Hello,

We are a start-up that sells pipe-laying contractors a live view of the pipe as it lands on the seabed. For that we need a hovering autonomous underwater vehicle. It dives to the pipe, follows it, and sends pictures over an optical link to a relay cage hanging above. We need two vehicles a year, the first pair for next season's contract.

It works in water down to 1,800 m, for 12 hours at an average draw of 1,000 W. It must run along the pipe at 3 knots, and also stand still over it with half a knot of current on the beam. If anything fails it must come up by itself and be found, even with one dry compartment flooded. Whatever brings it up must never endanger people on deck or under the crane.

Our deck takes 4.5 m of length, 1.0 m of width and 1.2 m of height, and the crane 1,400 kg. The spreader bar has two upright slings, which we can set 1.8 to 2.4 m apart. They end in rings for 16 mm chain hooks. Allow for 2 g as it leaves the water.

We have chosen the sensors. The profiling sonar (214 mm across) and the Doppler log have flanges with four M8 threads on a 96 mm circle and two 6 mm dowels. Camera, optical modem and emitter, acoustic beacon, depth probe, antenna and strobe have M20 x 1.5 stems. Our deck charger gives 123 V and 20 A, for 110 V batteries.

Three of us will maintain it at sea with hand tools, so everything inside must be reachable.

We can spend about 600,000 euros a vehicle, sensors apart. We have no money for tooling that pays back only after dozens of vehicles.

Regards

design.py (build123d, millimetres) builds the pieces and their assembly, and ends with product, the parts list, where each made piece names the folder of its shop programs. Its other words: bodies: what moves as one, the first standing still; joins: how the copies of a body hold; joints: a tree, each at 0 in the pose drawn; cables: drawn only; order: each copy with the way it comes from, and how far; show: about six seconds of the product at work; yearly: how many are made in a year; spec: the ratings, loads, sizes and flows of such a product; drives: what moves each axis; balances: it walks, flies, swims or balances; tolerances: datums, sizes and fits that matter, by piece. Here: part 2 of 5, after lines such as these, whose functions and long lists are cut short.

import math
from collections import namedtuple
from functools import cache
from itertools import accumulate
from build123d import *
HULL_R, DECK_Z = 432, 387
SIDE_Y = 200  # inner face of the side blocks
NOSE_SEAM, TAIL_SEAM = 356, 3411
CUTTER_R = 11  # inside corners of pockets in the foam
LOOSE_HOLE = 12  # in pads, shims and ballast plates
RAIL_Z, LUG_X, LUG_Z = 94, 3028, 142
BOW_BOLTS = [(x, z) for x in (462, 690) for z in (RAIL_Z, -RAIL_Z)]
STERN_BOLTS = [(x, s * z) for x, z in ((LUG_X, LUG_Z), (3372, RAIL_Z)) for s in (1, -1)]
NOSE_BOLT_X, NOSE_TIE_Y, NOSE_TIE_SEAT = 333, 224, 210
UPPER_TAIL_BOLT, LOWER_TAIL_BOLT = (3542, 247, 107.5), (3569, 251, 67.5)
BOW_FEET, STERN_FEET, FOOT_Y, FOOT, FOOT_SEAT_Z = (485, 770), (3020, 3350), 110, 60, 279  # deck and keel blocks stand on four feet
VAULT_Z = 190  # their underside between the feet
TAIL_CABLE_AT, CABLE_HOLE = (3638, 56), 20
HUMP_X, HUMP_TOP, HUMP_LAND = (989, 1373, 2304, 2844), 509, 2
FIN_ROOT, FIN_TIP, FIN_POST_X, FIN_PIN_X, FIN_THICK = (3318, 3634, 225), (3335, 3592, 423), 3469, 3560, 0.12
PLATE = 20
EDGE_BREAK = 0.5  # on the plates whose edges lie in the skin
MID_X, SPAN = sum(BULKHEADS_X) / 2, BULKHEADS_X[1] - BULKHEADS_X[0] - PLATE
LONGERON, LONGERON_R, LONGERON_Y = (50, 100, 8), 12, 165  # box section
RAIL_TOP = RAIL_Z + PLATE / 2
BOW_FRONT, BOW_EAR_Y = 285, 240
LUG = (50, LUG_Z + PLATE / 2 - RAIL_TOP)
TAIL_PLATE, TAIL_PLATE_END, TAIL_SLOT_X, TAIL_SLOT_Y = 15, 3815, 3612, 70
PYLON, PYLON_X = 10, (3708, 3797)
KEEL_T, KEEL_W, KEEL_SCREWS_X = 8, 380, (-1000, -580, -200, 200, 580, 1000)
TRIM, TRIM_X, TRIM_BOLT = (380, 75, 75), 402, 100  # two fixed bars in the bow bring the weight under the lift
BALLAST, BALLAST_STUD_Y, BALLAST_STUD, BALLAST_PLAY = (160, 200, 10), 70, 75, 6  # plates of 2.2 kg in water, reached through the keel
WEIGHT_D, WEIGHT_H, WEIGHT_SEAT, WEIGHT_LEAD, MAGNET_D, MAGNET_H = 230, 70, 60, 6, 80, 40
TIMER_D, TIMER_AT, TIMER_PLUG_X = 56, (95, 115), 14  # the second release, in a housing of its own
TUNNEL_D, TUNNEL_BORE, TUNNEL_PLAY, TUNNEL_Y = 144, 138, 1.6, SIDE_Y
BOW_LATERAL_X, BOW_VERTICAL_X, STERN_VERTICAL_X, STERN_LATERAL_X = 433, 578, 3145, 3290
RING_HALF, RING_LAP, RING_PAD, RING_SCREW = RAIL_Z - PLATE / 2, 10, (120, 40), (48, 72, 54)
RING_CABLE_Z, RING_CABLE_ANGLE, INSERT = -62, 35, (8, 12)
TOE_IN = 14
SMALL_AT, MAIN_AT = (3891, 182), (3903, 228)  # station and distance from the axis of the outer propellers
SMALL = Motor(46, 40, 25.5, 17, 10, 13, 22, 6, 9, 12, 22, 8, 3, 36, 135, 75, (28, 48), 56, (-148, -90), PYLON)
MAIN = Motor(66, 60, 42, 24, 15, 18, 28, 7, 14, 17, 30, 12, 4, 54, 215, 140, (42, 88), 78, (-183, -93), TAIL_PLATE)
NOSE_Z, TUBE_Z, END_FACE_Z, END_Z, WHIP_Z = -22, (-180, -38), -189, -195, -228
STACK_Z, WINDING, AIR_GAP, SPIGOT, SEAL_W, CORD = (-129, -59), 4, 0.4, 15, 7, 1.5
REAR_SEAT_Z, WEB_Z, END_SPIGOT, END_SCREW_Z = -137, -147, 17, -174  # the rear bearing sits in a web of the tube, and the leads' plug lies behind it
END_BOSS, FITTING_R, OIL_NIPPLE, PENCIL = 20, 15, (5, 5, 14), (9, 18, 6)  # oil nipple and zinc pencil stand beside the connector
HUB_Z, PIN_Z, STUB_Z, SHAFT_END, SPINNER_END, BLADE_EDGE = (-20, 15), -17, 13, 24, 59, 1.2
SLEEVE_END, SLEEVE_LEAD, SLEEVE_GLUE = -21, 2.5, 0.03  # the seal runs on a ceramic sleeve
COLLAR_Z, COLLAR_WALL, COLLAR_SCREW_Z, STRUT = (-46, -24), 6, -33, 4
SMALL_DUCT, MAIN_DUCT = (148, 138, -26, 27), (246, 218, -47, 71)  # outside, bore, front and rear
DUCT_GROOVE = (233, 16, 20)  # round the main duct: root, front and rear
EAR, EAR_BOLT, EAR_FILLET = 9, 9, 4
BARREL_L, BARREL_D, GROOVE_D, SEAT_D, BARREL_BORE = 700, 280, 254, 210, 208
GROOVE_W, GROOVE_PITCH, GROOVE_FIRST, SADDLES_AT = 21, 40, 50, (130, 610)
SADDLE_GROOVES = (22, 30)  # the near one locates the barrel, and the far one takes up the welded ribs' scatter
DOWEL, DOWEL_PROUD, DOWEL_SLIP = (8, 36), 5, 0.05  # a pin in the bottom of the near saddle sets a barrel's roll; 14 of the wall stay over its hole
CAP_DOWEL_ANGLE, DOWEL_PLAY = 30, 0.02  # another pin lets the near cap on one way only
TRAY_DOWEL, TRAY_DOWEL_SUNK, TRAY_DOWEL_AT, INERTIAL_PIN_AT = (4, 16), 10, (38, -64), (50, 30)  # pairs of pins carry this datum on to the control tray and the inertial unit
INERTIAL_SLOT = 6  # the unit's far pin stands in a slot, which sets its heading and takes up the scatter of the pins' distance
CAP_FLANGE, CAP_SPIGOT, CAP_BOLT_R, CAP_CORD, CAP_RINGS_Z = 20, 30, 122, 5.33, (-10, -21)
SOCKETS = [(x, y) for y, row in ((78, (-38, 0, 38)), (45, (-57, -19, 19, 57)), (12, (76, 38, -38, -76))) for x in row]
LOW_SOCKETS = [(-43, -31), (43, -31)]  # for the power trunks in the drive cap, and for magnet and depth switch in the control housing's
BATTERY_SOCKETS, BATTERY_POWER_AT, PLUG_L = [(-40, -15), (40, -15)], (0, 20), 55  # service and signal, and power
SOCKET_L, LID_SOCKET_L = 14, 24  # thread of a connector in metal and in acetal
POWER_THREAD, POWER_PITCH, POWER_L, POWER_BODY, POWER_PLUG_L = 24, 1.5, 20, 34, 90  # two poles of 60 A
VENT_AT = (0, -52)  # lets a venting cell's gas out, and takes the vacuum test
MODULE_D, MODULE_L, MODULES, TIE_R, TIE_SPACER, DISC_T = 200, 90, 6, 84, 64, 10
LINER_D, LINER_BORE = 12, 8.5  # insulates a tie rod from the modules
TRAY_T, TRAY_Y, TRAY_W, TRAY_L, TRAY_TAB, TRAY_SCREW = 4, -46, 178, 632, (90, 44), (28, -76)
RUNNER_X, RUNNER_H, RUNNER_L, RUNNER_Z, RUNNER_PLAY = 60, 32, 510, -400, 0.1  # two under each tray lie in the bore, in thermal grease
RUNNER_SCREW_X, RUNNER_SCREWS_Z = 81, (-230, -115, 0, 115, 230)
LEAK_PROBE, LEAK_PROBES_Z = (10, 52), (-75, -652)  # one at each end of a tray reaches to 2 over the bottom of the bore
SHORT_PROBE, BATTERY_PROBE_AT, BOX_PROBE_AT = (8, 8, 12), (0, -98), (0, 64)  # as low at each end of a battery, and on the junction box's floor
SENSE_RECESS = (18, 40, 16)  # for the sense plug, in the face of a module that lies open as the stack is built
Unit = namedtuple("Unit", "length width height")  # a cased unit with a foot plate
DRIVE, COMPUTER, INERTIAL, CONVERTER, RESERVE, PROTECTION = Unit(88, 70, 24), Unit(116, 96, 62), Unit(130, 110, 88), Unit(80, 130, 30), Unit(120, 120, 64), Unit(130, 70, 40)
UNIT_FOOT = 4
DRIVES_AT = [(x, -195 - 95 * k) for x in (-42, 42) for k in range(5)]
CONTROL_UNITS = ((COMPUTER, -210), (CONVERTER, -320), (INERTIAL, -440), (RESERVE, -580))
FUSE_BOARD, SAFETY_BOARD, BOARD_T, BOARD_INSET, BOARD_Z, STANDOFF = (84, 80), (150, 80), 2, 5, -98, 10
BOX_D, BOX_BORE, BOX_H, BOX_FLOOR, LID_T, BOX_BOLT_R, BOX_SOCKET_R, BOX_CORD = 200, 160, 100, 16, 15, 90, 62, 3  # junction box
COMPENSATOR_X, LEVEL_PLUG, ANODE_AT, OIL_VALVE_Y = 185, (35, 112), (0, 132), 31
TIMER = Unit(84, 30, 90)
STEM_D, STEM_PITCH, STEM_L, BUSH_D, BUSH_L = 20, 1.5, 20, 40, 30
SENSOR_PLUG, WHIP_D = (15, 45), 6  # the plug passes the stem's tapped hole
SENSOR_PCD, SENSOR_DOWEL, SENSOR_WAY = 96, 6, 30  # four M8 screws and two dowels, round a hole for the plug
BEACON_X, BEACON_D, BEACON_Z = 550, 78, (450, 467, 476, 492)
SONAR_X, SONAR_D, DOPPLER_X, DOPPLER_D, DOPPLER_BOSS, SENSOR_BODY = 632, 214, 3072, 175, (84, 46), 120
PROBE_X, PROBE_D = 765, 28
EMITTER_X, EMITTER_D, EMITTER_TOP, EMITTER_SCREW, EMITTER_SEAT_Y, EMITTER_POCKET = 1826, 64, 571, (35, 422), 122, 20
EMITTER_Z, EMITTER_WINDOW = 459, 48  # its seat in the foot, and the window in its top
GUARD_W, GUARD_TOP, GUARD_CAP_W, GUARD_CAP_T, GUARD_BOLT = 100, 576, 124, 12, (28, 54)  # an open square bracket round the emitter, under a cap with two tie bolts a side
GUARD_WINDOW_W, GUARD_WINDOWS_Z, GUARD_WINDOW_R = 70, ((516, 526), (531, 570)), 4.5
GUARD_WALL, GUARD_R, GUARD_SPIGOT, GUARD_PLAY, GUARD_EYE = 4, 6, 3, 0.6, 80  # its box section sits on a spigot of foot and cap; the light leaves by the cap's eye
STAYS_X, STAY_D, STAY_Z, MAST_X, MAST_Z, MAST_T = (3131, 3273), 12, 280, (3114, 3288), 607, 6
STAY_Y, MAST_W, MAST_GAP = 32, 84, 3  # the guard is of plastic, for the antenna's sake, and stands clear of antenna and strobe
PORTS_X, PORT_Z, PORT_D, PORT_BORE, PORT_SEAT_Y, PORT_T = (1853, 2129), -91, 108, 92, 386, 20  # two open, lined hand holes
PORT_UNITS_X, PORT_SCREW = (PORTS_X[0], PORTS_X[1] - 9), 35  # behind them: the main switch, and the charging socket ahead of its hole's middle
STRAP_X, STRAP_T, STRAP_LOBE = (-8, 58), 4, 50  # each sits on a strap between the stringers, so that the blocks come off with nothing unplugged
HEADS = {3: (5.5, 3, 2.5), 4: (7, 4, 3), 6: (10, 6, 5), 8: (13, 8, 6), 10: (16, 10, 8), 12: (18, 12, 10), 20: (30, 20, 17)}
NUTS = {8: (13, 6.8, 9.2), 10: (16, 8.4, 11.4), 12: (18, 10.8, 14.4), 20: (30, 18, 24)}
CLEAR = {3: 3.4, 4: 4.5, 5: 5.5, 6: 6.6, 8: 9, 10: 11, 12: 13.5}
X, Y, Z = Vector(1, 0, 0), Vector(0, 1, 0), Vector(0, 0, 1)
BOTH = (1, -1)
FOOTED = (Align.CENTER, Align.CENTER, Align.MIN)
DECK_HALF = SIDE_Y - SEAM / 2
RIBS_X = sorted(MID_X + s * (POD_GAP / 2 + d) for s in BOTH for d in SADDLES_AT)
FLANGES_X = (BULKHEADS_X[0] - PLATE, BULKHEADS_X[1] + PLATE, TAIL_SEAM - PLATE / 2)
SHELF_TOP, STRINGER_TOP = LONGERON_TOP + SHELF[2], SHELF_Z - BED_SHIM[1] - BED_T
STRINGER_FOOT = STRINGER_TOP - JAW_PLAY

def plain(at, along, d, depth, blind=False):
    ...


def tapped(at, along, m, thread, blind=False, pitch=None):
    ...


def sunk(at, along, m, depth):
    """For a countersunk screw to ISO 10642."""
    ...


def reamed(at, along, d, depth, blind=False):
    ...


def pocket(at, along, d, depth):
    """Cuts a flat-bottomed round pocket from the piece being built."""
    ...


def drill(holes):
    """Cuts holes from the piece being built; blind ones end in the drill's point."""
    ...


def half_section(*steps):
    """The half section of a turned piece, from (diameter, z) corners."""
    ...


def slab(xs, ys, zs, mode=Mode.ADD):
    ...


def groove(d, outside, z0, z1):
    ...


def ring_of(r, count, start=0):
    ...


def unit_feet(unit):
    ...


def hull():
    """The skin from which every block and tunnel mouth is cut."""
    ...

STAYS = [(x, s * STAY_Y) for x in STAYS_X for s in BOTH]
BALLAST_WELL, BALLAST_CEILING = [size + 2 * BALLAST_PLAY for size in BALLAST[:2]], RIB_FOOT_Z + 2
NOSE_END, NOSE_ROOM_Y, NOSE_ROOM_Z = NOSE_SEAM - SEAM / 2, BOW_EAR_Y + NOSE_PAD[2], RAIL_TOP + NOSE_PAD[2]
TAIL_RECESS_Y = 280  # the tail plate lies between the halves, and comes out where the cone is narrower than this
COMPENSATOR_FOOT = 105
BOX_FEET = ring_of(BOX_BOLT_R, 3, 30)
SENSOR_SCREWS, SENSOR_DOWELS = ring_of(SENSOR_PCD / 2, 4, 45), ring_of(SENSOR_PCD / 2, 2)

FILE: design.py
def deck_plate_holes(edge_bolts, feet, lateral, vertical, flange):
    """One pattern serves the upper plate and, turned over, the lower one; a driver reaches the sensor's screws through the upper one's holes."""
    top = PLATE / 2
    return [
        *[tapped((x, s * y, 0), Y * -s, 10, 23, blind=True) for x, y in edge_bolts for s in BOTH],
        *[tapped((x, s * FOOT_Y, top), -Z, 10, PLATE) for x in feet for s in BOTH],
        *[sunk((lateral + s * RING_SCREW[0], -RING_SCREW[2], top), -Z, 6, PLATE) for s in BOTH],
        *[sunk((vertical + s * RING_SCREW[0], (TUNNEL_Y - RING_SCREW[1]) * math.copysign(1, MID_X - vertical), top), -Z, 6, PLATE) for s in BOTH],
        *[plain(p + (flange, 0, top), -Z, CLEAR[8], PLATE) for p in SENSOR_SCREWS],
        *[reamed(p + (flange, 0, top), -Z, SENSOR_DOWEL + 0.1, PLATE) for p in SENSOR_DOWELS],
    ]


BOW_PLATE_HOLES = [
    *deck_plate_holes([(NOSE_BOLT_X, BOW_EAR_Y), *[(x, SIDE_Y) for x, z in BOW_BOLTS if z > 0]], BOW_FEET, BOW_LATERAL_X, BOW_VERTICAL_X, SONAR_X),
    tapped((BEACON_X, 0, PLATE / 2), -Z, STEM_D, PLATE, pitch=STEM_PITCH),
    *[tapped((BOW_FRONT, s * NOSE_TIE_Y, 0), X, 10, 23, blind=True) for s in BOTH],
    *[tapped((TRIM_X, s * TRIM_BOLT, PLATE / 2), -Z, 10, PLATE) for s in BOTH],
]
STERN_PLATE_HOLES = deck_plate_holes([(STERN_BOLTS[2][0], SIDE_Y)], STERN_FEET, STERN_LATERAL_X, STERN_VERTICAL_X, DOPPLER_X)


def bow_plate_outline():
    back = FLANGES_X[0] - PLATE / 2
    with BuildSketch() as outline:
        with Locations(((BOW_FRONT + back) / 2, 0)):
            Rectangle(back - BOW_FRONT, 2 * SIDE_Y)
        with Locations(((BOW_FRONT + NOSE_END) / 2, 0)):
            RectangleRounded(NOSE_END - BOW_FRONT, 2 * BOW_EAR_Y, 4)
        with Locations([(BOW_VERTICAL_X, s * TUNNEL_Y) for s in BOTH]):
            Circle(TUNNEL_D / 2 + 1, mode=Mode.SUBTRACT)
        with Locations((SONAR_X, 0)):
            Circle(SENSOR_WAY / 2, mode=Mode.SUBTRACT)
        with Locations((PROBE_X - 15, 0)):
            RectangleRounded(76, 140, 15, mode=Mode.SUBTRACT)
        with Locations((NOSE_BOLT_X + 2, 0)):
            RectangleRounded(56, 320, 15, mode=Mode.SUBTRACT)
    return outline.sketch


@cache
def make_bow_plate():
    with BuildPart() as plate:
        extrude(bow_plate_outline(), PLATE / 2, both=True)
        drill(BOW_PLATE_HOLES)
    return plate.part


def stern_plate_outline():
    with BuildSketch() as outline:
        with Locations((sum(FLANGES_X[1:]) / 2, 0)):
            Rectangle(FLANGES_X[2] - FLANGES_X[1] - PLATE, 2 * SIDE_Y)
        with Locations([(STERN_VERTICAL_X, s * TUNNEL_Y) for s in BOTH]):
            Circle(TUNNEL_D / 2 + 1, mode=Mode.SUBTRACT)
        with Locations((DOPPLER_X, 0)):
            Circle(SENSOR_WAY / 2, mode=Mode.SUBTRACT)
        with Locations((STERN_VERTICAL_X + 35, 0)):
            RectangleRounded(70, 180, 15, mode=Mode.SUBTRACT)
        with Locations([(STERN_LATERAL_X - 15, s * 130) for s in BOTH], (STERN_LATERAL_X - 15, 15)):
            RectangleRounded(80, 90, 15, mode=Mode.SUBTRACT)  # lightening windows
    return outline.sketch


@cache
def make_stern_plate():
    with BuildPart() as plate:
        extrude(stern_plate_outline(), PLATE / 2, both=True)
        drill(STERN_PLATE_HOLES)
    return plate.part


LUG_HOLES = [tapped((0, 0, LUG_Z - RAIL_TOP), -Y, 10, 23, blind=True)]


@cache
def make_stern_lug():
    with BuildPart() as lug:
        slab((-PLATE / 2, PLATE / 2), (-LUG[0], 0), (0, LUG[1]))
        drill(LUG_HOLES)
    return lug.part


def outer_place(at):
    """An outer thruster over the tail: z along its shaft, x toward the hull."""
    return Plane((at[0], 0, at[1]), x_dir=(-Z).rotate(Axis.Y, TOE_IN), z_dir=X.rotate(Axis.Y, TOE_IN)).location


def beside_motor(m, at, inward, z):
    """Station and distance from the hull's axis of a point beside an outer thruster."""
    p = (outer_place(at) * Pos(inward, 0, z)).position
    return p.X, p.Z


def clamp_bolts(m):
    return [(s * (m.clamp / 2 + EAR_BOLT), z) for s in BOTH for z in (m.clamp_z[0] + 12, m.clamp_z[1] - 12)]


TAIL_PLATE_HOLES = [
    *[tapped((x, s * y, TAIL_PLATE / 2), -Z, 10, TAIL_PLATE) for x, y, _ in (UPPER_TAIL_BOLT, LOWER_TAIL_BOLT) for s in BOTH],
    tapped((FIN_POST_X, 0, TAIL_PLATE / 2), -Z, 12, TAIL_PLATE),
    *[plain((x, s * y, TAIL_PLATE / 2), -Z, CLEAR[6], TAIL_PLATE) for x, y in (beside_motor(MAIN, MAIN_AT, *b) for b in clamp_bolts(MAIN)[:2]) for s in BOTH],
]


def tail_plate_outline():
    """It comes out of the cone as two wings, whose edges run beside the main motors."""
    edge = MAIN.clamp / 2 - 3
    half = [(TAIL_SEAM, DECK_HALF - 15), (UPPER_TAIL_BOLT[0] - 25, TAIL_RECESS_Y - 6), beside_motor(MAIN, MAIN_AT, edge, -335),
            beside_motor(MAIN, MAIN_AT, edge, MAIN.clamp_z[1]), beside_motor(MAIN, MAIN_AT, edge + 30, MAIN.clamp_z[1]), (TAIL_PLATE_END - 30, 120), (TAIL_PLATE_END, 60)]
    with BuildSketch() as outline:
        Polygon(*[(x, -y) for x, y in half], *reversed(half), align=None)
        with Locations([(TAIL_SLOT_X, s * (TAIL_SLOT_Y + 150)) for s in BOTH]):
            SlotOverall(300, 24, rotation=90, mode=Mode.SUBTRACT)  # for the main thrusters' cables
        with Locations([(TAIL_SEAM + 95, s * 105) for s in BOTH]):
            RectangleRounded(130, 120, 20, mode=Mode.SUBTRACT)  # lightening windows
    return outline.sketch


@cache
def make_tail_plate():
    with BuildPart() as plate:
        extrude(tail_plate_outline(), TAIL_PLATE / 2, both=True)
        chamfer(plate.faces().filter_by(Plane.XY).edges(), EDGE_BREAK)
        drill(TAIL_PLATE_HOLES)
    return plate.part


PYLON_HOLES = [plain((x, -PYLON / 2, z), Y, CLEAR[6], PYLON) for x, z in (beside_motor(SMALL, SMALL_AT, *b) for b in clamp_bolts(SMALL)[:2])]


def pylon_outline():
    edge = SMALL.clamp / 2 - 2
    rear, front = (beside_motor(SMALL, SMALL_AT, edge, z) for z in (SMALL.clamp_z[1], SMALL.clamp_z[0] - 6))
    with BuildSketch(Plane.XZ) as outline:
        Polygon((PYLON_X[0], TAIL_PLATE / 2), (PYLON_X[1], TAIL_PLATE / 2), (PYLON_X[1], rear[1]), front, (PYLON_X[0], front[1] - 10), align=None)
    return outline.sketch


@cache
def make_pylon():
    with BuildPart() as pylon:
        extrude(pylon_outline(), PYLON / 2, both=True)
        drill(PYLON_HOLES)
    return pylon.part


KEEL_HOLES = [sunk((x, s * LONGERON_Y, 0), Z, 6, KEEL_T) for x in KEEL_SCREWS_X for s in BOTH]


def keel_outline():
    with BuildSketch() as outline:
        RectangleRounded(SPAN, KEEL_W, 10)
        Circle(WEIGHT_D / 2 + 8, mode=Mode.SUBTRACT)  # the weight drops through here
        with Locations([(x - MID_X, 0) for x in RIBS_X]):
            RectangleRounded(*BALLAST_WELL, CUTTER_R, mode=Mode.SUBTRACT)  # the ballast plates go in here
    return outline.sketch


@cache
def make_keel_plate():
    with BuildPart() as keel:
        extrude(keel_outline(), KEEL_T)
        drill(KEEL_HOLES)
    return keel.part


TRIM_HOLES = [plain((s * TRIM_BOLT, 0, TRIM[2]), -Z, CLEAR[10], TRIM[2]) for s in BOTH]


@cache
def make_trim_weight():
    with BuildPart() as weight:
        Box(*TRIM, align=FOOTED)
        drill(TRIM_HOLES)
    return weight.part


def ballast_outline():
    with BuildSketch() as outline:
        RectangleRounded(*BALLAST[:2], CUTTER_R)
        with Locations([(0, s * BALLAST_STUD_Y) for s in BOTH]):
            Circle(LOOSE_HOLE / 2, mode=Mode.SUBTRACT)
    return outline.sketch


@cache
def make_ballast_plate():
    with BuildPart() as plate:
        extrude(ballast_outline(), BALLAST[2])
    return plate.part


WEIGHT_HOLES = [tapped((0, 0, 0), Z, 12, 24)._replace(depth=WEIGHT_SEAT)]  # for the handle that lifts it on, and whose long point jacks it off on deck


@cache
def make_drop_weight():
    """Its recess finds the magnet, and takes knocks off it."""
    recess = MAGNET_D + 1
    with BuildPart() as weight:
        revolve(half_section((0, 0), (WEIGHT_D - 4, 0), (WEIGHT_D, 2), (WEIGHT_D, WEIGHT_H - 2), (WEIGHT_D - 4, WEIGHT_H),
                             (recess + 2 * WEIGHT_LEAD, WEIGHT_H), (recess, WEIGHT_H - WEIGHT_LEAD), (recess, WEIGHT_SEAT), (0, WEIGHT_SEAT)), Axis.Z)
        drill(WEIGHT_HOLES)
    return weight.part


MAST_HOLES = [sunk((*p, MAST_T), -Z, 6, MAST_T) for p in STAYS]


def mast_outline():
    with BuildSketch() as outline:
        with Locations((sum(MAST_X) / 2, 0)):
            RectangleRounded(MAST_X[1] - MAST_X[0], MAST_W, 12)
    return outline.sketch


@cache
def make_mast_plate():
    with BuildPart() as plate:
        extrude(mast_outline(), MAST_T)
        drill(MAST_HOLES)
    return plate.part


STAY_HOLES = [tapped((0, 0, MAST_Z - STAY_Z), -Z, 6, 14, blind=True)]


@cache
def make_mast_stay():
    with BuildPart() as stay:
        Cylinder(STAY_D / 2, MAST_Z - STAY_Z, align=FOOTED)
        drill(STAY_HOLES)
    return stay.part


@cache
def make_sensor_bush():
    with BuildPart() as part:
        revolve(half_section((STEM_D, 0), (BUSH_D - 2, 0), (BUSH_D, -1), (BUSH_D, 1 - BUSH_L), (BUSH_D - 2, -BUSH_L), (STEM_D, -BUSH_L)), Axis.Z)
    return part.part


@cache
def make_port_ring():
    """It lines a hand hole, and keeps plug and knuckles off the foam."""
    with BuildPart() as part:
        revolve(half_section((PORT_BORE, -2), (PORT_BORE + 4, 0), (PORT_D - 2, 0), (PORT_D, -1), (PORT_D, 1 - PORT_T), (PORT_D - 2, -PORT_T), (PORT_BORE, -PORT_T)), Axis.Z)
    return part.part


STRAP_HOLES = [tapped((0, s * PORT_SCREW, STRAP_T), -Z, 4, STRAP_T) for s in BOTH]


def strap_outline():
    with BuildSketch() as outline:
        with Locations((STRAP_X[0], -STRINGER_FOOT - PORT_Z)):
            RectangleRounded(STRAP_X[1] - STRAP_X[0], STRINGER_FOOT + STRINGER_TOP, 2, align=Align.MIN)
        Circle(STRAP_LOBE / 2)
        Circle(STEM_D / 2 + 0.3, mode=Mode.SUBTRACT)
    return outline.sketch


@cache
def make_port_strap():
    with BuildPart() as strap:
        extrude(strap_outline(), STRAP_T)
        drill(STRAP_HOLES)
    return strap.part


GUARD_BOLTS = [Vector(s * GUARD_BOLT[0], GUARD_BOLT[1], 0).rotate(Axis.Z, 90 * k) for k in range(4) for s in BOTH]
EMITTER_FOOT_HOLES = [
    tapped((0, 0, EMITTER_Z), -Z, STEM_D, STEM_L + 3, pitch=STEM_PITCH)._replace(depth=EMITTER_Z - DECK_Z),
    *[tapped((e * EMITTER_SCREW[0], s * GUARD_CAP_W / 2, EMITTER_SCREW[1]), Y * -s, 8, 21, blind=True) for e in BOTH for s in BOTH],
    *[tapped(p + Z * HUMP_TOP, -Z, 6, 14, blind=True) for p in GUARD_BOLTS],
]
GUARD_CAP_HOLES = [sunk(p + Z * (GUARD_TOP + GUARD_CAP_T), -Z, 6, GUARD_CAP_T) for p in GUARD_BOLTS]
GUARD_CAP_R, GUARD_PILOT = CUTTER_R + 1, GUARD_W - 2 * GUARD_WALL - GUARD_PLAY


def rounded_square(width, corner, z0, z1, mode=Mode.ADD):
    with BuildSketch(Plane.XY.offset(z0)) as shape:
        RectangleRounded(width, width, corner)
    extrude(shape.sketch, z1 - z0, mode=mode)


@cache
def make_emitter_foot():
    """It is sunk in the hump, and carries the emitter and its guard."""
    with BuildPart() as foot:
        rounded_square(GUARD_CAP_W, GUARD_CAP_R, DECK_Z, HUMP_TOP)
        rounded_square(GUARD_PILOT, GUARD_R, HUMP_TOP, HUMP_TOP + GUARD_SPIGOT)
        pocket((0, 0, EMITTER_Z), Z, EMITTER_D + 2, 100)
        drill(EMITTER_FOOT_HOLES)
    return foot.part


@cache
def make_guard_bracket():
    with BuildPart() as bracket:
        rounded_square(GUARD_W, GUARD_R, HUMP_TOP, GUARD_TOP)
        rounded_square(GUARD_W - 2 * GUARD_WALL, GUARD_R - GUARD_WALL, HUMP_TOP, GUARD_TOP, Mode.SUBTRACT)
        for side in (Plane.XZ, Plane.YZ):
            with BuildSketch(side):
                for low, high in GUARD_WINDOWS_Z:
                    with Locations((0, (low + high) / 2)):
                        RectangleRounded(GUARD_WINDOW_W, high - low, GUARD_WINDOW_R)
            extrude(amount=GUARD_W, both=True, mode=Mode.SUBTRACT)
    return bracket.part


@cache
def make_guard_cap():
    with BuildPart() as cap:
        rounded_square(GUARD_CAP_W, GUARD_CAP_R, GUARD_TOP, GUARD_TOP + GUARD_CAP_T)
        rounded_square(GUARD_PILOT, GUARD_R, GUARD_TOP - GUARD_SPIGOT, GUARD_TOP)
        pocket((0, 0, HUMP_TOP), Z, GUARD_EYE, 100)
        drill(GUARD_CAP_HOLES)
    return cap.part


# ---------------------------------------------------------------- Thrusters: one design in two sizes
CAP_THREAD_L, CAP_PITCH = 8, 1
SEAT_PLAY, END_PLAY = 0.02, 0.3  # the bearings slide into their seats with retaining compound, and the rear one finds its own depth
FRONT_SEAT_Z, END_INNER_Z = TUBE_Z[1] - SPIGOT, TUBE_Z[0] + END_SPIGOT  # the caps' inner faces
CAP_RINGS = (FRONT_SEAT_Z + 3.5, END_INNER_Z - 3.5)
RELIEF, RELIEF_Z, END_SINK = 0.6, END_SCREW_Z + 3, 7.2  # the end cap's O-ring passes the screw holes in a wider bore
END_SCREWS = ring_of(1, 3)


def cap_thread(m):
    return m.stator + 2


def lead_r(m):
    return m.stator / 2 - 5


def web_bore(m):
    return m.bearing - 2


def tube_holes(m):
    """The leads' straight way through the web, and the end cap's screws."""
    return [plain((lead_r(m), 0, WEB_Z), Z, 5, REAR_SEAT_Z - WEB_Z), *[sunk(p * (m.body / 2) + Z * END_SCREW_Z, -p, 3, 4)._replace(sink=END_SINK) for p in END_SCREWS]]


def motor_tube(m):
    """Stator and spindle go in from the front."""
    (z0, z1), seat, thread = TUBE_Z, m.stator + 0.05, cap_thread(m)
    core, shoulder = thread - 1.08 * CAP_PITCH, REAR_SEAT_Z - m.width - END_PLAY
    chamber = [(seat + RELIEF + 1, z0), (seat + RELIEF, z0 + 1), (seat + RELIEF, RELIEF_Z), (seat, RELIEF_Z + 1.5), (seat, WEB_Z)]
    web = [(web_bore(m), WEB_Z), (web_bore(m), shoulder), (m.bearing + SEAT_PLAY, shoulder), (m.bearing + SEAT_PLAY, REAR_SEAT_Z - 0.5), (m.bearing + 1, REAR_SEAT_Z)]
    with BuildPart() as tube:
        revolve(half_section(
            (m.body - 0.6, z1), (m.body, z1 - 0.3), (m.body, z0 + 0.3), (m.body - 0.6, z0), *chamber, *web,
            (m.stator - 2, REAR_SEAT_Z), (m.stator - 2, STACK_Z[0]), (seat, STACK_Z[0]),  # the stator's shoulder
            (seat, z1 - CAP_THREAD_L - 1), (core, z1 - CAP_THREAD_L), (thread, z1 - CAP_THREAD_L), (thread, z1)), Axis.Z)
        drill(tube_holes(m))
    return tube.part


def ring_root(m):
    return m.stator + 0.05 - 1.6 * CORD


def cap_pilot(m, face, way):
    """A cap's pilot with its O-ring groove, out to its inner face."""
    pilot = m.stator - 0.02
    return [(d, face - way * z) for d, z in ((pilot, 4.6), (ring_root(m), 4.6), (ring_root(m), 2.4), (pilot, 2.4), (pilot, 0.5), (pilot - 1, 0))]


def nose_cap_holes(m):
    return [tapped(p + Z * COLLAR_SCREW_Z, -p.normalized(), 4, 7, blind=True) for p in ring_of(m.body / 2, 3, 30)]


def journal_end(m):
    return FRONT_SEAT_Z + 2 * m.width


def nose_cap(m):
    shoulder, lip, thread = journal_end(m), m.bearing - 3, cap_thread(m)
    threaded = [(d, TUBE_Z[1] - z) for d, z in ((thread - 1.6, 0), (thread - 1.6, 2), (thread, 2), (thread, 6.2), (m.stator - 0.02, 7.2))]
    with BuildPart() as cap:
        revolve(half_section(
            (m.body - 6, NOSE_Z), (m.body, NOSE_Z - 3), (m.body, TUBE_Z[1]), *threaded, *cap_pilot(m, FRONT_SEAT_Z, -1),
            (m.bearing + 1, FRONT_SEAT_Z), (m.bearing + SEAT_PLAY, FRONT_SEAT_Z + 0.5), (m.bearing + SEAT_PLAY, shoulder), (lip, shoulder),
            (lip, NOSE_Z - SEAL_W - 0.5), (m.seal, NOSE_Z - SEAL_W - 0.5), (m.seal, NOSE_Z - 1), (m.seal + 0.7, NOSE_Z)), Axis.Z)
        drill(nose_cap_holes(m))
    return cap.part


def end_step(m):
    return m.stator + RELIEF - 0.1


def end_cap_holes(m):
    """For connector, oil nipple, zinc pencil and the three screws."""
    return [
        tapped((0, 0, END_Z), Z, 12, SOCKET_L + 3)._replace(depth=END_INNER_Z - END_Z),
        tapped((0, FITTING_R, END_FACE_Z), Z, 5, 8)._replace(depth=END_INNER_Z - END_FACE_Z),
        tapped((0, -FITTING_R, END_FACE_Z), Z, 5, 8, blind=True),
        *[tapped(p * (end_step(m) / 2) + Z * END_SCREW_Z, -p, 3, 7, blind=True) for p in END_SCREWS],
    ]


def end_cap(m):
    """It gets its connector first, is plugged to the leads, and then goes straight in, without a turn."""
    with BuildPart() as cap:
        revolve(half_section(
            (0, END_Z), (END_BOSS, END_Z), (END_BOSS, END_FACE_Z), (m.body - 4, END_FACE_Z), (m.body, END_FACE_Z + 2), (m.body, TUBE_Z[0]),
            (end_step(m), TUBE_Z[0]), (end_step(m), RELIEF_Z - 0.5), (m.stator - 0.02, RELIEF_Z), *cap_pilot(m, END_INNER_Z, 1), (0, END_INNER_Z)), Axis.Z)
        drill(end_cap_holes(m))
    return cap.part


def shaft_holes(m):
    """Both mouths of the drive pin's hole are countersunk."""
    mouths = [plain((-m.neck / 2, 0, PIN_Z), X, m.pin - 0.2, 1), reamed((m.neck / 2, 0, PIN_Z), -X, m.pin, m.neck)]
    return [*[h._replace(sink=m.pin + 1) for h in mouths], tapped((0, 0, SHAFT_END), -Z, 4, 12, blind=True)]


ROTOR_Z = (STACK_Z[0] - 2, STACK_Z[1] + 2)

def shaft(m):
    """The journals are ground to k5 for the bearings' inner rings, which pass freely over the thinner neck."""
    end, core, neck, stub = REAR_SEAT_Z - m.width, m.core - 0.03, m.neck - SLEEVE_GLUE, m.stub - 0.1
    with BuildPart() as part:
        revolve(half_section(
            (0, end), (m.shaft - 1, end), (m.shaft, end + 0.5), (m.shaft, REAR_SEAT_Z), (m.abut, REAR_SEAT_Z), (m.abut, ROTOR_Z[0] - 2),
            (core - 1, ROTOR_Z[0] - 2), (core, ROTOR_Z[0] - 1.5), (core, ROTOR_Z[1]), (m.core + 3, ROTOR_Z[1]), (m.core + 3, FRONT_SEAT_Z - 1.5),
            (m.abut, FRONT_SEAT_Z - 1.5), (m.abut, FRONT_SEAT_Z), (m.shaft, FRONT_SEAT_Z), (m.shaft, journal_end(m) - 1), (neck, journal_end(m)), (neck, STUB_Z),
            (stub, STUB_Z), (stub, SHAFT_END - 0.5), (stub - 1, SHAFT_END), (0, SHAFT_END)), Axis.Z)
        drill(shaft_holes(m))
    return part.part


SPINNER_TIP, SPINNER_SEAT = 10, (7.5, SHAFT_END + 30)  # its screw is reached along the axis, from the mouth of the tunnel or duct


def spinner(m):
    """It is drawn against the shaft's end, and keeps the propeller on its pin."""
    base, (seat, seat_z) = HUB_Z[1], SPINNER_SEAT
    with BuildPart() as cone:
        revolve(half_section(
            (m.stub, base), (m.hub - 1, base), (m.hub, base + 0.5), (m.hub, base + 18), (m.hub * 0.6, base + 30), (SPINNER_TIP, SPINNER_END),
            (seat, SPINNER_END), (seat, seat_z), (CLEAR[4], seat_z), (CLEAR[4], SHAFT_END), (m.stub, SHAFT_END)), Axis.Z)
    return cone.part


def blade(m, hand):
    """A broad, symmetric blade of even pitch, which pushes alike both ways."""
    root, tip = m.hub / 2 - 8, m.tip / 2 + 1
    with BuildPart() as part:
        for t in (0, 0.2, 0.5, 1):
            r = root + t * (tip - root)
            angle = math.degrees(math.atan(m.pitch / (2 * math.pi * max(r, m.hub / 2))))
            half_chord, half = (m.chords[0] + t * (m.chords[1] - m.chords[0])) / 2 - 3 * (t == 0), m.shaft * (0.3 - 0.15 * t)
            with BuildSketch(Plane.YZ.offset(r).rotated((hand * angle, 0, 0))):
                with BuildLine():
                    for s in BOTH:
                        ThreePointArc((-s * half_chord, s * BLADE_EDGE / 2), (0, s * half), (s * half_chord, s * BLADE_EDGE / 2))
                        Line((s * half_chord, BLADE_EDGE / 2), (s * half_chord, -BLADE_EDGE / 2))
                make_face()
        loft()
        Cylinder(m.tip / 2, 100, rotation=(0, 0, 180), mode=Mode.INTERSECT)
    return part.part


def propeller(m, hand=-1):
    """Left-handed (-1), it throws the water toward +z when it turns anticlockwise about z."""
    one = blade(m, hand)
    with BuildPart() as prop:
        with Locations((0, 0, HUB_Z[0])):
            Cylinder(m.hub / 2, HUB_Z[1] - HUB_Z[0], align=FOOTED, rotation=(0, 0, 30))
        with PolarLocations(0, 3, start_angle=90):
            add(one)
        pocket((0, 0, HUB_Z[0]), Z, m.neck + 0.2, HUB_Z[1] - HUB_Z[0])
        slab((-m.shaft - 3, m.shaft + 3), (-m.pin / 2 - 0.1, m.pin / 2 + 0.1), (HUB_Z[0], PIN_Z + m.pin / 2), Mode.SUBTRACT)  # takes the drive pin
    return prop.part


def spider(m, bore, reach, thickness=STRUT):
    """The collar on the motor's nose and its three struts, added to the piece being built."""
    outer = m.body + 2 * COLLAR_WALL
    revolve(half_section((m.body + 1.2, COLLAR_Z[0]), (outer - 4, COLLAR_Z[0]), (outer, COLLAR_Z[0] + 4), (outer, COLLAR_Z[1]), (m.body + 0.2, COLLAR_Z[1]), (m.body + 0.2, COLLAR_Z[0] + 0.5)), Axis.Z)
    for p in ring_of(1, 3, 90):
        with BuildSketch(Plane((0, 0, 0), x_dir=p, z_dir=p.cross(Z))) as strut:
            Polygon((outer / 2 - 2, COLLAR_Z[0] + 4), (bore / 2 + 1.5, reach[0]), (bore / 2 + 1.5, reach[1]), (outer / 2 - 2, COLLAR_Z[1]), align=None)
        extrude(strut.sketch, thickness / 2, both=True)
    for p in ring_of(1, 3, 30):
        pocket(p * (outer / 2 - 1) + Z * COLLAR_SCREW_Z, p, 8, 100)  # seat of a screw, and the way of its driver
        pocket(Z * COLLAR_SCREW_Z, p, CLEAR[4], outer / 2)


def duct(m, sizes, reach, strut):
    """Its struts are thicker than a tunnel's, as it takes knocks in launch and recovery."""
    outside, bore, front, rear = sizes
    R, r = outside / 2, bore / 2
    lip, band = (R - r) / 2, front + 0.7 * (rear - front)
    with BuildPart() as part:
        with BuildSketch(Plane.XZ):
            with BuildLine():
                ThreePointArc((r, front + lip), (r + lip, front), (R, front + lip))
                Polyline((R, front + lip), (R - 0.3 * lip, band), (R - 0.5 * lip, band), (r + lip * 0.9, rear - 1), (r + lip * 0.7, rear), (r, rear), (r, front + lip))
            make_face()
        revolve(axis=Axis.Z)
        spider(m, bore, reach, strut)
    return part.part


@cache
def make_small_duct():
    return duct(SMALL, SMALL_DUCT, (-25, -13), 8)


@cache
def make_main_duct():
    with BuildPart() as part:
        add(duct(MAIN, MAIN_DUCT, (-40, -22), 10))
        groove(DUCT_GROOVE[0], MAIN_DUCT[0] + 2, *DUCT_GROOVE[1:])
    return part.part


LAP_D, LAP_GLUE, RING_BORE = (TUNNEL_D + TUNNEL_BORE) / 2, 0.2, SMALL.tip + 2  # ring and mouth meet in a glued lap


def ring_exit(side):
    return (X * side).rotate(Axis.Z, side * RING_CABLE_ANGLE)


@cache
def make_tunnel_ring():
    """The middle of a tunnel. Its pad bolts to a frame plate by its end (upright) or by its side (level)."""
    half = [(RING_BORE, RING_HALF + RING_LAP), (LAP_D - LAP_GLUE, RING_HALF + RING_LAP), (LAP_D - LAP_GLUE, RING_HALF), (TUNNEL_D, RING_HALF)]
    with BuildPart() as ring:
        slab((-RING_PAD[0] / 2, RING_PAD[0] / 2), (36, RING_HALF), (RING_HALF - RING_PAD[1], RING_HALF))
        pocket((0, 0, 0), Z, TUNNEL_BORE + 2, 100)
        revolve(half_section(*half, *[(d, -z) for d, z in reversed(half)]), Axis.Z)
        spider(SMALL, RING_BORE, (-42, -24))
        for s in BOTH:
            pocket(ring_exit(s) * 50 + Z * RING_CABLE_Z, ring_exit(s), CABLE_HOLE, 30)  # cable and oil hose leave by the nearer one
            pocket((s * RING_SCREW[0], RING_SCREW[1], RING_HALF), -Z, INSERT[0], INSERT[1] + 5)
            pocket((s * RING_SCREW[0], RING_HALF, RING_SCREW[2]), -Y, INSERT[0], INSERT[1] + 5)
    return ring.part


def mouth(x, y, way):
    """The tunnel from its ring out to the skin."""
    with BuildPart() as part:
        with Locations(Plane((x, y, 0), z_dir=way)):
            with Locations((0, 0, RING_HALF)):
                Cylinder(TUNNEL_D / 2, HULL_R, align=FOOTED)
                Cylinder(TUNNEL_BORE / 2, HULL_R, align=FOOTED, mode=Mode.SUBTRACT)
                Cylinder(LAP_D / 2, RING_LAP + LAP_GLUE, align=FOOTED, mode=Mode.SUBTRACT)
        add(hull(), mode=Mode.INTERSECT)
    return part.part


@cache
def make_bow_side_mouth():
    return mouth(BOW_LATERAL_X, 0, Y)


@cache
def make_stern_side_mouth():
    return mouth(STERN_LATERAL_X, 0, Y)


@cache
def make_bow_right_mouth():
    return mouth(BOW_VERTICAL_X, TUNNEL_Y, Z)


@cache
def make_bow_left_mouth():
    return mouth(BOW_VERTICAL_X, -TUNNEL_Y, Z)


@cache
def make_stern_right_mouth():
    return mouth(STERN_VERTICAL_X, TUNNEL_Y, Z)


@cache
def make_stern_left_mouth():
    return mouth(STERN_VERTICAL_X, -TUNNEL_Y, Z)


def ear_top(m):
    return m.plate / 2 + EAR


def clamp_length(m):
    return m.clamp_z[1] - m.clamp_z[0]


def clamp_holes(m):
    """One end is tapped, so that a half turned over takes the other's screws."""
    spots = [(Vector(x, ear_top(m), z - sum(m.clamp_z) / 2), ear_top(m) - (m.plate / 2 if x > 0 else 1)) for x, z in clamp_bolts(m)]
    return [plain(p, -Y, CLEAR[6], depth) if p.Z > 0 else tapped(p, -Y, 6, depth) for p, depth in spots]


def clamp_section(m):
    """Half a split clamp: the inner ear lies on the pylon or wing, the outer one stands 1 off the split."""
    reach = m.clamp / 2 + EAR_BOLT + 8
    with BuildSketch() as section:
        Circle(m.clamp / 2)
        Rectangle(2 * reach, 2 * ear_top(m))
        fillet([v for v in section.vertices() if abs(v.Y - ear_top(m)) < 0.01 and abs(v.X) < reach - 1], EAR_FILLET)
        Circle(m.body / 2, mode=Mode.SUBTRACT)
        Polygon((-2 * reach, 1), (-2 * reach, -reach), (2 * reach, -reach), (2 * reach, m.plate / 2), (0, m.plate / 2), (0, 1), align=None, mode=Mode.SUBTRACT)
    return section.sketch


def clamp(m):
    with BuildPart() as half:
        extrude(clamp_section(m), clamp_length(m) / 2, both=True)
        drill(clamp_holes(m))
    return half.part


@cache
def make_small_motor_tube():
    return motor_tube(SMALL)


@cache
def make_small_nose_cap():
    return nose_cap(SMALL)


@cache
def make_small_end_cap():
    return end_cap(SMALL)


@cache
def make_small_shaft():
    return shaft(SMALL)


@cache
def make_small_spinner():
    return spinner(SMALL)


@cache
def make_small_clamp():
    return clamp(SMALL)


@cache
def make_main_motor_tube():
    return motor_tube(MAIN)


@cache
def make_main_nose_cap():
    return nose_cap(MAIN)


@cache
def make_main_end_cap():
    return end_cap(MAIN)


@cache
def make_main_shaft():
    return shaft(MAIN)


@cache
def make_main_spinner():
    return spinner(MAIN)


@cache
def make_main_clamp():
    return clamp(MAIN)


@cache
def make_small_propeller():
    return propeller(SMALL)


@cache
def make_port_propeller():
    return propeller(MAIN)


@cache
def make_starboard_propeller():
    return propeller(MAIN, hand=1)


# ---------------------------------------------------------------- Pressure housings and junction box
CAP_BOLTS = ring_of(CAP_BOLT_R, 6)
CAP_DOWEL_AT = ring_of(CAP_BOLT_R, 1, CAP_DOWEL_ANGLE)[0]
SADDLE_DOWEL_AT = Vector(0, -GROOVE_D / 2, -SADDLES_AT[0])
BARREL_HOLES = [
    *[tapped(p + Z * z, way, 8, 18, blind=True) for z, way in ((0, -Z), (-BARREL_L, Z)) for p in CAP_BOLTS],
    reamed(CAP_DOWEL_AT, -Z, DOWEL[0], DOWEL[1] / 2 + 1, blind=True),
    reamed(SADDLE_DOWEL_AT, Y, DOWEL[0] + DOWEL_SLIP, DOWEL_PROUD + 1, blind=True),
]
TRAY_DOWELS = [Vector(s * TRAY_DOWEL_AT[0], TRAY_DOWEL_AT[1], -CAP_SPIGOT) for s in BOTH]
CAP_ROOT = SEAT_D - 1.6 * CAP_CORD
TIES = ring_of(TIE_R, 3, 90)


@cache
def make_barrel():
    end = [(BARREL_BORE, -CAP_SPIGOT - 6), (SEAT_D, -CAP_SPIGOT - 3), (SEAT_D, -4), (SEAT_D + 3, 0), (BARREL_D - 2, 0), (BARREL_D, -1)]
    with BuildPart() as barrel:
        revolve(half_section(*end, *[(d, -BARREL_L - z) for d, z in reversed(end)]), Axis.Z)
        for z in range(GROOVE_FIRST, BARREL_L - GROOVE_FIRST + 1, GROOVE_PITCH):  # the ribs stand between these, and the saddles lie in them
            width = SADDLE_GROOVES[SADDLES_AT.index(z)] if z in SADDLES_AT else GROOVE_W
            groove(GROOVE_D, BARREL_D + 2, -z - width / 2, -z + width / 2)
        drill(BARREL_HOLES)
    return barrel.part


def socket_holes(top, depth, places, thread=SOCKET_L + 2):
    return [tapped((x, y, top), -Z, 12, thread)._replace(depth=depth) for x, y in places]


def power_holes(places):
    return [tapped((x, y, CAP_FLANGE), -Z, POWER_THREAD, POWER_L + 3, pitch=POWER_PITCH)._replace(depth=CAP_T) for x, y in places]


CAP_T = CAP_FLANGE + CAP_SPIGOT
JACKING_HOLES = [tapped(p + Z * CAP_FLANGE, -Z, 8, CAP_FLANGE) for p in ring_of(CAP_BOLT_R, 2, 90)]  # two of the cap's own screws draw it
BLANK_CAP_HOLES = [*[plain(p + Z * CAP_FLANGE, -Z, CLEAR[8], CAP_FLANGE) for p in CAP_BOLTS], *JACKING_HOLES]
NEAR_CAP_HOLES = [*BLANK_CAP_HOLES, reamed(CAP_DOWEL_AT, Z, DOWEL[0] + DOWEL_SLIP, CAP_FLANGE)]
TRAY_CAP_HOLES = [*NEAR_CAP_HOLES, *socket_holes(CAP_FLANGE, CAP_T, [*SOCKETS, VENT_AT]), *[tapped((s * TRAY_SCREW[0], TRAY_SCREW[1], -CAP_SPIGOT), Z, 6, 14, blind=True) for s in BOTH]]
BATTERY_CAP_HOLES = [*NEAR_CAP_HOLES, *socket_holes(CAP_FLANGE, CAP_T, [*BATTERY_SOCKETS, VENT_AT]), *power_holes([BATTERY_POWER_AT]), *[tapped(p - Z * CAP_SPIGOT, Z, 8, 17, blind=True) for p in TIES]]
CONNECTOR_CAP_HOLES = [*TRAY_CAP_HOLES, *socket_holes(CAP_FLANGE, CAP_T, LOW_SOCKETS), *[reamed(p, Z, TRAY_DOWEL[0], TRAY_DOWEL_SUNK + 1, blind=True) for p in TRAY_DOWELS]]
DRIVE_CAP_HOLES = [*TRAY_CAP_HOLES, *power_holes(LOW_SOCKETS)]


def housing_cap(holes):
    spigot = SEAT_D - 0.08
    with BuildPart() as cap:
        revolve(half_section((0, CAP_FLANGE), (BARREL_D - 4, CAP_FLANGE), (BARREL_D, CAP_FLANGE - 2), (BARREL_D, 0), (spigot, 0), (spigot, 1 - CAP_SPIGOT), (spigot - 2, -CAP_SPIGOT), (0, -CAP_SPIGOT)), Axis.Z)
        for z in CAP_RINGS_Z:
            groove(CAP_ROOT, SEAT_D + 2, z - 0.61 * CAP_CORD, z + 0.61 * CAP_CORD)
        drill(holes)
    return cap.part


@cache
def make_blank_cap():
    return housing_cap(BLANK_CAP_HOLES)


@cache
def make_battery_cap():
    return housing_cap(BATTERY_CAP_HOLES)


@cache
def make_connector_cap():
    return housing_cap(CONNECTOR_CAP_HOLES)


@cache
def make_drive_cap():
    return housing_cap(DRIVE_CAP_HOLES)


LEAD_WAY = (0, -65)
DISC_HOLES = [tapped((x, y, DISC_T), -Z, 4, DISC_T) for x, y in (*[(x, 0) for x in unit_feet(PROTECTION)], BATTERY_PROBE_AT)]


def disc_outline():
    with BuildSketch() as outline:
        Circle(BARREL_BORE / 2 - 0.5)
        with Locations(TIES):
            Circle(CLEAR[8] / 2, mode=Mode.SUBTRACT)
        with Locations(LEAD_WAY):
            Circle(14, mode=Mode.SUBTRACT)
    return outline.sketch


@cache
def make_battery_disc():
    with BuildPart() as disc:
        extrude(disc_outline(), DISC_T)
        drill(DISC_HOLES)
    return disc.part


SPACER_D, SPACER_WALL = 14, 2.5


@cache
def make_tie_spacer():
    with BuildPart() as spacer:
        Cylinder(SPACER_D / 2, TIE_SPACER, align=FOOTED)
        pocket((0, 0, 0), Z, SPACER_D - 2 * SPACER_WALL, TIE_SPACER)
    return spacer.part


def board_holes(size):
    return [(s * (size[0] / 2 - BOARD_INSET), t * (size[1] / 2 - BOARD_INSET)) for s in BOTH for t in BOTH]


TRAY_NECK = 20  # the tab's width runs this far from the cap
RUNNER_SCREWS = [(s * RUNNER_SCREW_X, RUNNER_Z + z) for s in BOTH for z in RUNNER_SCREWS_Z]


def tray_holes(units, boards):
    return [
        *[tapped((x, TRAY_Y, z + foot), -Y, 4, TRAY_T) for unit, x, z in units for foot in unit_feet(unit)],
        *[tapped((middle + x, TRAY_Y, BOARD_Z + z), -Y, 3, TRAY_T) for size, middle in boards for x, z in board_holes(size)],
        *[plain((x, TRAY_Y, z), -Y, CLEAR[4], TRAY_T) for x, z in RUNNER_SCREWS],
        *[tapped((0, TRAY_Y, z), -Y, 4, TRAY_T) for z in LEAK_PROBES_Z],
    ]


DRIVE_UNITS, DRIVE_BOARDS = [(DRIVE, x, z) for x, z in DRIVES_AT], [(FUSE_BOARD, x) for x, _ in LOW_SOCKETS]
CONTROL_TRAY_UNITS, CONTROL_BOARDS = [(unit, 0, z) for unit, z in CONTROL_UNITS], [(SAFETY_BOARD, 0)]
COMPUTER_Z, CONVERTER_Z, INERTIAL_Z, RESERVE_Z = (z for _, z in CONTROL_UNITS)
INERTIAL_HOLE_AT, INERTIAL_SLOT_AT = (Vector(INERTIAL_PIN_AT[1], TRAY_Y, INERTIAL_Z + s * INERTIAL_PIN_AT[0]) for s in BOTH)
DRIVE_TRAY_HOLES = tray_holes(DRIVE_UNITS, DRIVE_BOARDS)
CONTROL_TRAY_HOLES = [
    *tray_holes(CONTROL_TRAY_UNITS, CONTROL_BOARDS),
    *[reamed(p, -Z, TRAY_DOWEL[0] + DOWEL_PLAY, TRAY_T) for p in TRAY_DOWELS],
    reamed(INERTIAL_HOLE_AT, -Y, TRAY_DOWEL[0] + DOWEL_PLAY, TRAY_T),
]


def tray(holes):
    """It leads the units' heat to its runners; its bent tab screws to the cap."""
    bend = (TRAY_Y - 2 * TRAY_T, -CAP_SPIGOT - 2 * TRAY_T)
    with BuildPart() as part:
        with BuildSketch(Plane.YZ):
            with Locations(bend):
                Circle(2 * TRAY_T)
                Circle(TRAY_T, mode=Mode.SUBTRACT)
                Rectangle(20, 20, align=Align.MIN, mode=Mode.INTERSECT)
        extrude(amount=TRAY_TAB[0] / 2, both=True)
        tab = (-TRAY_TAB[0] / 2, TRAY_TAB[0] / 2)
        slab(tab, (TRAY_Y - TRAY_TAB[1], bend[0]), (-CAP_SPIGOT - TRAY_T, -CAP_SPIGOT))
        slab(tab, (TRAY_Y - TRAY_T, TRAY_Y), (-CAP_SPIGOT - TRAY_NECK, bend[1]))
        slab((-TRAY_W / 2, TRAY_W / 2), (TRAY_Y - TRAY_T, TRAY_Y), (-CAP_SPIGOT - TRAY_L, -CAP_SPIGOT - TRAY_NECK))
        for s in BOTH:
            pocket((s * TRAY_SCREW[0], TRAY_SCREW[1], -CAP_SPIGOT), -Z, CLEAR[6], TRAY_T)
        drill(holes)
    return part.part


@cache
def make_drive_tray():
    return tray(DRIVE_TRAY_HOLES)


def inertial_slot():
    with BuildSketch(Plane(INERTIAL_SLOT_AT, x_dir=Z, z_dir=-Y)) as slot:
        SlotOverall(INERTIAL_SLOT, TRAY_DOWEL[0] + DOWEL_PLAY)
    return slot.sketch


@cache
def make_control_tray():
    with BuildPart() as part:
        add(tray(CONTROL_TRAY_HOLES))
        extrude(inertial_slot(), TRAY_T, mode=Mode.SUBTRACT)
    return part.part


RUNNER_R, RUNNER_TOP = BARREL_BORE / 2 - RUNNER_PLAY, TRAY_Y - TRAY_T
RUNNER_HOLES = [tapped((RUNNER_SCREW_X, RUNNER_TOP, z), -Y, 4, 7.5, blind=True) for z in RUNNER_SCREWS_Z]


@cache
def make_tray_runner():
    """It guides the tray in, carries it, and passes its heat to the wall: 160 W warm the drive tray by about 12 K."""
    with BuildPart() as runner:
        with BuildSketch():
            Circle(RUNNER_R)
            with Locations((RUNNER_X, RUNNER_TOP)):
                Rectangle(TRAY_W / 2 - RUNNER_X, RUNNER_H, align=(Align.MIN, Align.MAX), mode=Mode.INTERSECT)
        extrude(amount=RUNNER_L / 2, both=True)
        drill(RUNNER_HOLES)
    return runner.part


def bare_board(size):
    with BuildPart() as board:
        with BuildSketch():
            Rectangle(*size)
            with Locations(board_holes(size)):
                Circle(1.6, mode=Mode.SUBTRACT)
        extrude(amount=BOARD_T)
    return board.part


@cache
def make_fuse_board():
    return bare_board(FUSE_BOARD)


@cache
def make_safety_board():
    return bare_board(SAFETY_BOARD)


BUS_BLOCK, LID_SPIGOT = Unit(124, 96, 22), 12
BOX_BOLTS, BOX_SOCKETS = ring_of(BOX_BOLT_R, 6), ring_of(BOX_SOCKET_R, 12, 15)
OIL_VALVES = [(0, s * OIL_VALVE_Y) for s in BOTH]  # one fills, and the other bleeds
BOX_HOLES = [
    *[tapped(p + Z * BOX_H, -Z, 6, 17, blind=True) for p in BOX_BOLTS],
    *[tapped(p, Z, 6, 17, blind=True) for p in BOX_FEET],
    *[tapped((x, 0, BOX_FLOOR), -Z, 4, 9, blind=True) for x in unit_feet(BUS_BLOCK)],
    tapped((*BOX_PROBE_AT, BOX_FLOOR), -Z, 4, 9, blind=True),
]
LID_HOLES = [*[plain(p + Z * LID_T, -Z, CLEAR[6], LID_T) for p in BOX_BOLTS], *socket_holes(LID_T, LID_T + LID_SPIGOT, [(0, 0), *OIL_VALVES, *[(p.X, p.Y) for p in BOX_SOCKETS]], LID_T + LID_SPIGOT)]
LID_ROOT, LID_RING_Z = BOX_BORE - 1.6 * BOX_CORD, -7


@cache
def make_junction_box():
    with BuildPart() as box:
        revolve(half_section((0, 0), (BOX_D - 2, 0), (BOX_D, 1), (BOX_D, BOX_H), (BOX_BORE + 2, BOX_H), (BOX_BORE, BOX_H - 3), (BOX_BORE, BOX_FLOOR), (0, BOX_FLOOR)), Axis.Z)
        drill(BOX_HOLES)
    return box.part


@cache
def make_junction_lid():
    spigot = BOX_BORE - 0.2
    with BuildPart() as lid:
        revolve(half_section((0, LID_T), (BOX_D - 2, LID_T), (BOX_D, LID_T - 1), (BOX_D, 0), (spigot, 0), (spigot, 1 - LID_SPIGOT), (spigot - 2, -LID_SPIGOT), (0, -LID_SPIGOT)), Axis.Z)
        groove(LID_ROOT, BOX_BORE + 2, LID_RING_Z - 2, LID_RING_Z + 2)
        drill(LID_HOLES)
    return lid.part


# ---------------------------------------------------------------- Bought parts
def hexagon(af, z0, z1, mode=Mode.ADD):
    with BuildSketch(Plane.XY.offset(z0)) as shape:
        RegularPolygon(af / 2, 6, major_radius=False)
    extrude(shape.sketch, z1 - z0, mode=mode)


@cache
def turned(*steps):
    with BuildPart() as part:
        revolve(half_section(*steps), Axis.Z)
    return part.part


def ring(bore, outside, z0, z1):
    return turned((bore, z0), (outside, z0), (outside, z1), (bore, z1))


def dowel(d, length):  # ISO 2338
    return turned((0, 0), (0.9 * d, 0), (d, 0.15 * d), (d, length - 0.15 * d), (0.9 * d, length), (0, length))


@cache
def cap_screw(m, length):  # ISO 4762
    head, height, key = HEADS[m]
    with BuildPart() as screw:
        revolve(half_section((0, -length), (0.8 * m, -length), (m, 0.1 * m - length), (m, 0), (head, 0), (head, 0.9 * height), (0.9 * head, height), (0, height)), Axis.Z)
        hexagon(key, 0.45 * height, height, Mode.SUBTRACT)
    return screw.part


@cache
def sunk_screw(m, length):  # ISO 10642
    with BuildPart() as screw:
        revolve(half_section((0, -length), (0.8 * m, -length), (m, 0.1 * m - length), (m, -0.62 * m), (2.24 * m, 0), (0, 0)), Axis.Z)
        hexagon(HEADS[m][2] - 1, -0.44 * m, 0, Mode.SUBTRACT)
    return screw.part


@cache
def nut(m):  # ISO 7040
    af, height, whole = NUTS[m]
    with BuildPart() as part:
        hexagon(af, 0, height)
        Cylinder(0.47 * af, whole, align=FOOTED)
        pocket((0, 0, 0), Z, m, whole)
    return part.part


@cache
def o_ring(root, cord):
    with BuildPart() as part:
        Torus((root + cord) / 2, cord / 2)
    return part.part


def inner_ring(m):
    return ring(m.shaft, m.shaft + 0.32 * (m.bearing - m.shaft), 0, m.width)


def outer_ring(m):
    bore = m.shaft + 0.32 * (m.bearing - m.shaft) + 0.1
    return turned((bore, 0), (m.bearing - 0.6, 0), (m.bearing, 0.3), (m.bearing, m.width - 0.3), (m.bearing - 0.6, m.width), (bore, m.width))


def wear_sleeve(m):
    """It is bonded on after the bearings, against their inner rings. The lip passes the neck and its cross hole untouched, and climbs this cone."""
    return turned((m.neck, journal_end(m)), (m.track, journal_end(m)), (m.track, SLEEVE_END - SLEEVE_LEAD), (m.neck + 1, SLEEVE_END), (m.neck, SLEEVE_END))


def lip_seal(m):  # for a seat to DIN 3760; the sprung lip faces the oil at +z
    r, h, w = m.track / 2, (m.seal - m.track) / 2, SEAL_W
    case = [(0.93, 0), (1, 0.1), (1, 0.9), (0.93, 1), (0.76, 1), (0.72, 0.95), (0.72, 0.28)]
    lip = [(0.3, 0.28), (0.25, 0.42), (0.3, 0.56), (0.3, 0.76), (0.36, 0.8), (0.36, 0.88), (0.3, 0.95), (0.23, 0.95), (0, 0.72), (0.205, 0.28), (0.22, 0)]
    with BuildPart() as seal:
        with BuildSketch(Plane.XZ):
            with BuildLine():
                Polyline(*[(r + a * h, b * w) for a, b in case], *[(r + a * w, b * w) for a, b in lip], close=True)
            make_face()
            with Locations((r + 0.34 * w, 0.66 * w)):
                Circle(0.07 * w)  # the garter spring
        revolve(axis=Axis.Z)
    return seal.part


def stator(m):
    (z0, z1), coil = STACK_Z, m.stator - 3
    return turned((m.bore, z0), (m.bore + 2.6, z0), (m.bore + 2.6, z0 - WINDING), (coil, z0 - WINDING), (coil, z0), (m.stator, z0), (m.stator, z1), (coil, z1), (coil, z1 + WINDING), (m.bore + 2.6, z1 + WINDING), (m.bore + 2.6, z1), (m.bore, z1))


def rotor(m):
    return ring(m.core, m.bore - 2 * AIR_GAP, *ROTOR_Z)


@cache
def connector(length, body, tip, thread=SOCKET_L, shank=12):
    """A bulkhead socket on its thread, with its keyed plug in place."""
    with BuildPart() as part:
        revolve(half_section((0, -thread), (shank, -thread), (shank, 0), (body, 0), (body, 0.55 * length), (body - 3, 0.6 * length), (tip, length), (0, length)), Axis.Z)
        hexagon(body + 2, 0, 7)
    return part.part


@cache
def nipple(m, thread, length):
    with BuildPart() as part:
        revolve(half_section((0, -thread), (m, -thread), (m, 0), (m + 1, 0), (m + 1, length - 1), (m, length), (0, length)), Axis.Z)
        hexagon(math.ceil(1.4 * m), 0, 0.8 * m)
        pocket((0, 0, -thread), Z, 0.4 * m, thread + length)
    return part.part


def on_stud(m, thread, d, length):
    """A round body that screws in by a stud."""
    return turned((0, -thread), (m, -thread), (m, 0), (d, 0), (d, length - 2), (d - 4, length), (0, length))


@cache
def cased(unit):
    with BuildPart() as part:
        Box(unit.length, unit.width, UNIT_FOOT, align=FOOTED)
        with BuildSketch():
            RectangleRounded(unit.length - 24, unit.width - 2, 4)
        extrude(amount=unit.height)
        for x in unit_feet(unit):
            pocket((x, 0, 0), Z, CLEAR[4], UNIT_FOOT)
    return part.part


@cache
def inertial_unit():
    with BuildPart() as part:
        add(cased(INERTIAL))
        with Locations([(s * INERTIAL_PIN_AT[0], INERTIAL_PIN_AT[1], -TRAY_T - 1) for s in BOTH]):
            Cylinder(TRAY_DOWEL[0] / 2, TRAY_T + 1, align=FOOTED)
        chamfer(part.edges().group_by(Axis.Z)[0], 0.5)
    return part.part


@cache
def release_timer():
    """One plug takes the safety board's heartbeat, and the other feeds the magnet's second coil."""
    with BuildPart() as part:
        Box(TIMER.length, TIMER.width, UNIT_FOOT, align=FOOTED)
        Cylinder(TIMER_D / 2, TIMER.height, align=FOOTED)
        with Locations([(s * TIMER_PLUG_X, 0, TIMER.height) for s in BOTH]):
            Cylinder(SENSOR_PLUG[0] / 2, SENSOR_PLUG[1], align=FOOTED)
        for x in unit_feet(TIMER):
            pocket((x, 0, 0), Z, CLEAR[4], UNIT_FOOT)
    return part.part


@cache
def standoff():
    with BuildPart() as part:
        hexagon(5.5, 0, STANDOFF)
        revolve(half_section((0, 0), (3, 0), (3, -6), (0, -6)), Axis.Z)
        pocket((0, 0, STANDOFF), -Z, 3, 7)
    return part.part


@cache
def battery_module():
    with BuildPart() as module:
        revolve(half_section((0, 0), (MODULE_D - 6, 0), (MODULE_D, 3), (MODULE_D, MODULE_L - 3), (MODULE_D - 6, MODULE_L), (0, MODULE_L)), Axis.Z)
        for p in TIES:
            pocket(p, Z, LINER_D + 0.5, MODULE_L)
        pocket((*LEAD_WAY, 0), Z, 28, MODULE_L)
        width, reach, depth = SENSE_RECESS
        slab((-width / 2, width / 2), (LEAD_WAY[1], LEAD_WAY[1] + reach), (0, depth), Mode.SUBTRACT)
    return module.part


COMPENSATOR_D = 80


@cache
def compensator():
    with BuildPart() as part:
        Box(50, 2 * COMPENSATOR_FOOT + 20, 5, align=FOOTED)
        with Locations((0, 0, COMPENSATOR_D / 2 + 2)):
            Cylinder(COMPENSATOR_D / 2, 2 * COMPENSATOR_FOOT - 26, rotation=(90, 0, 0))
        Cylinder(7, COMPENSATOR_D + 16, align=FOOTED)
        with Locations((0, LEVEL_PLUG[0])):
            Cylinder(SENSOR_PLUG[0] / 2, LEVEL_PLUG[1], align=FOOTED)
        for s in BOTH:
            pocket((0, s * COMPENSATOR_FOOT, 0), Z, CLEAR[6], 5)
    return part.part


PROBE_WHIP, MODEM_WHIP, CAMERA_WHIP = DECK_Z - VAULT_Z, HUMP_TOP - DECK_Z, 175  # a whip brings the plug out of the foam
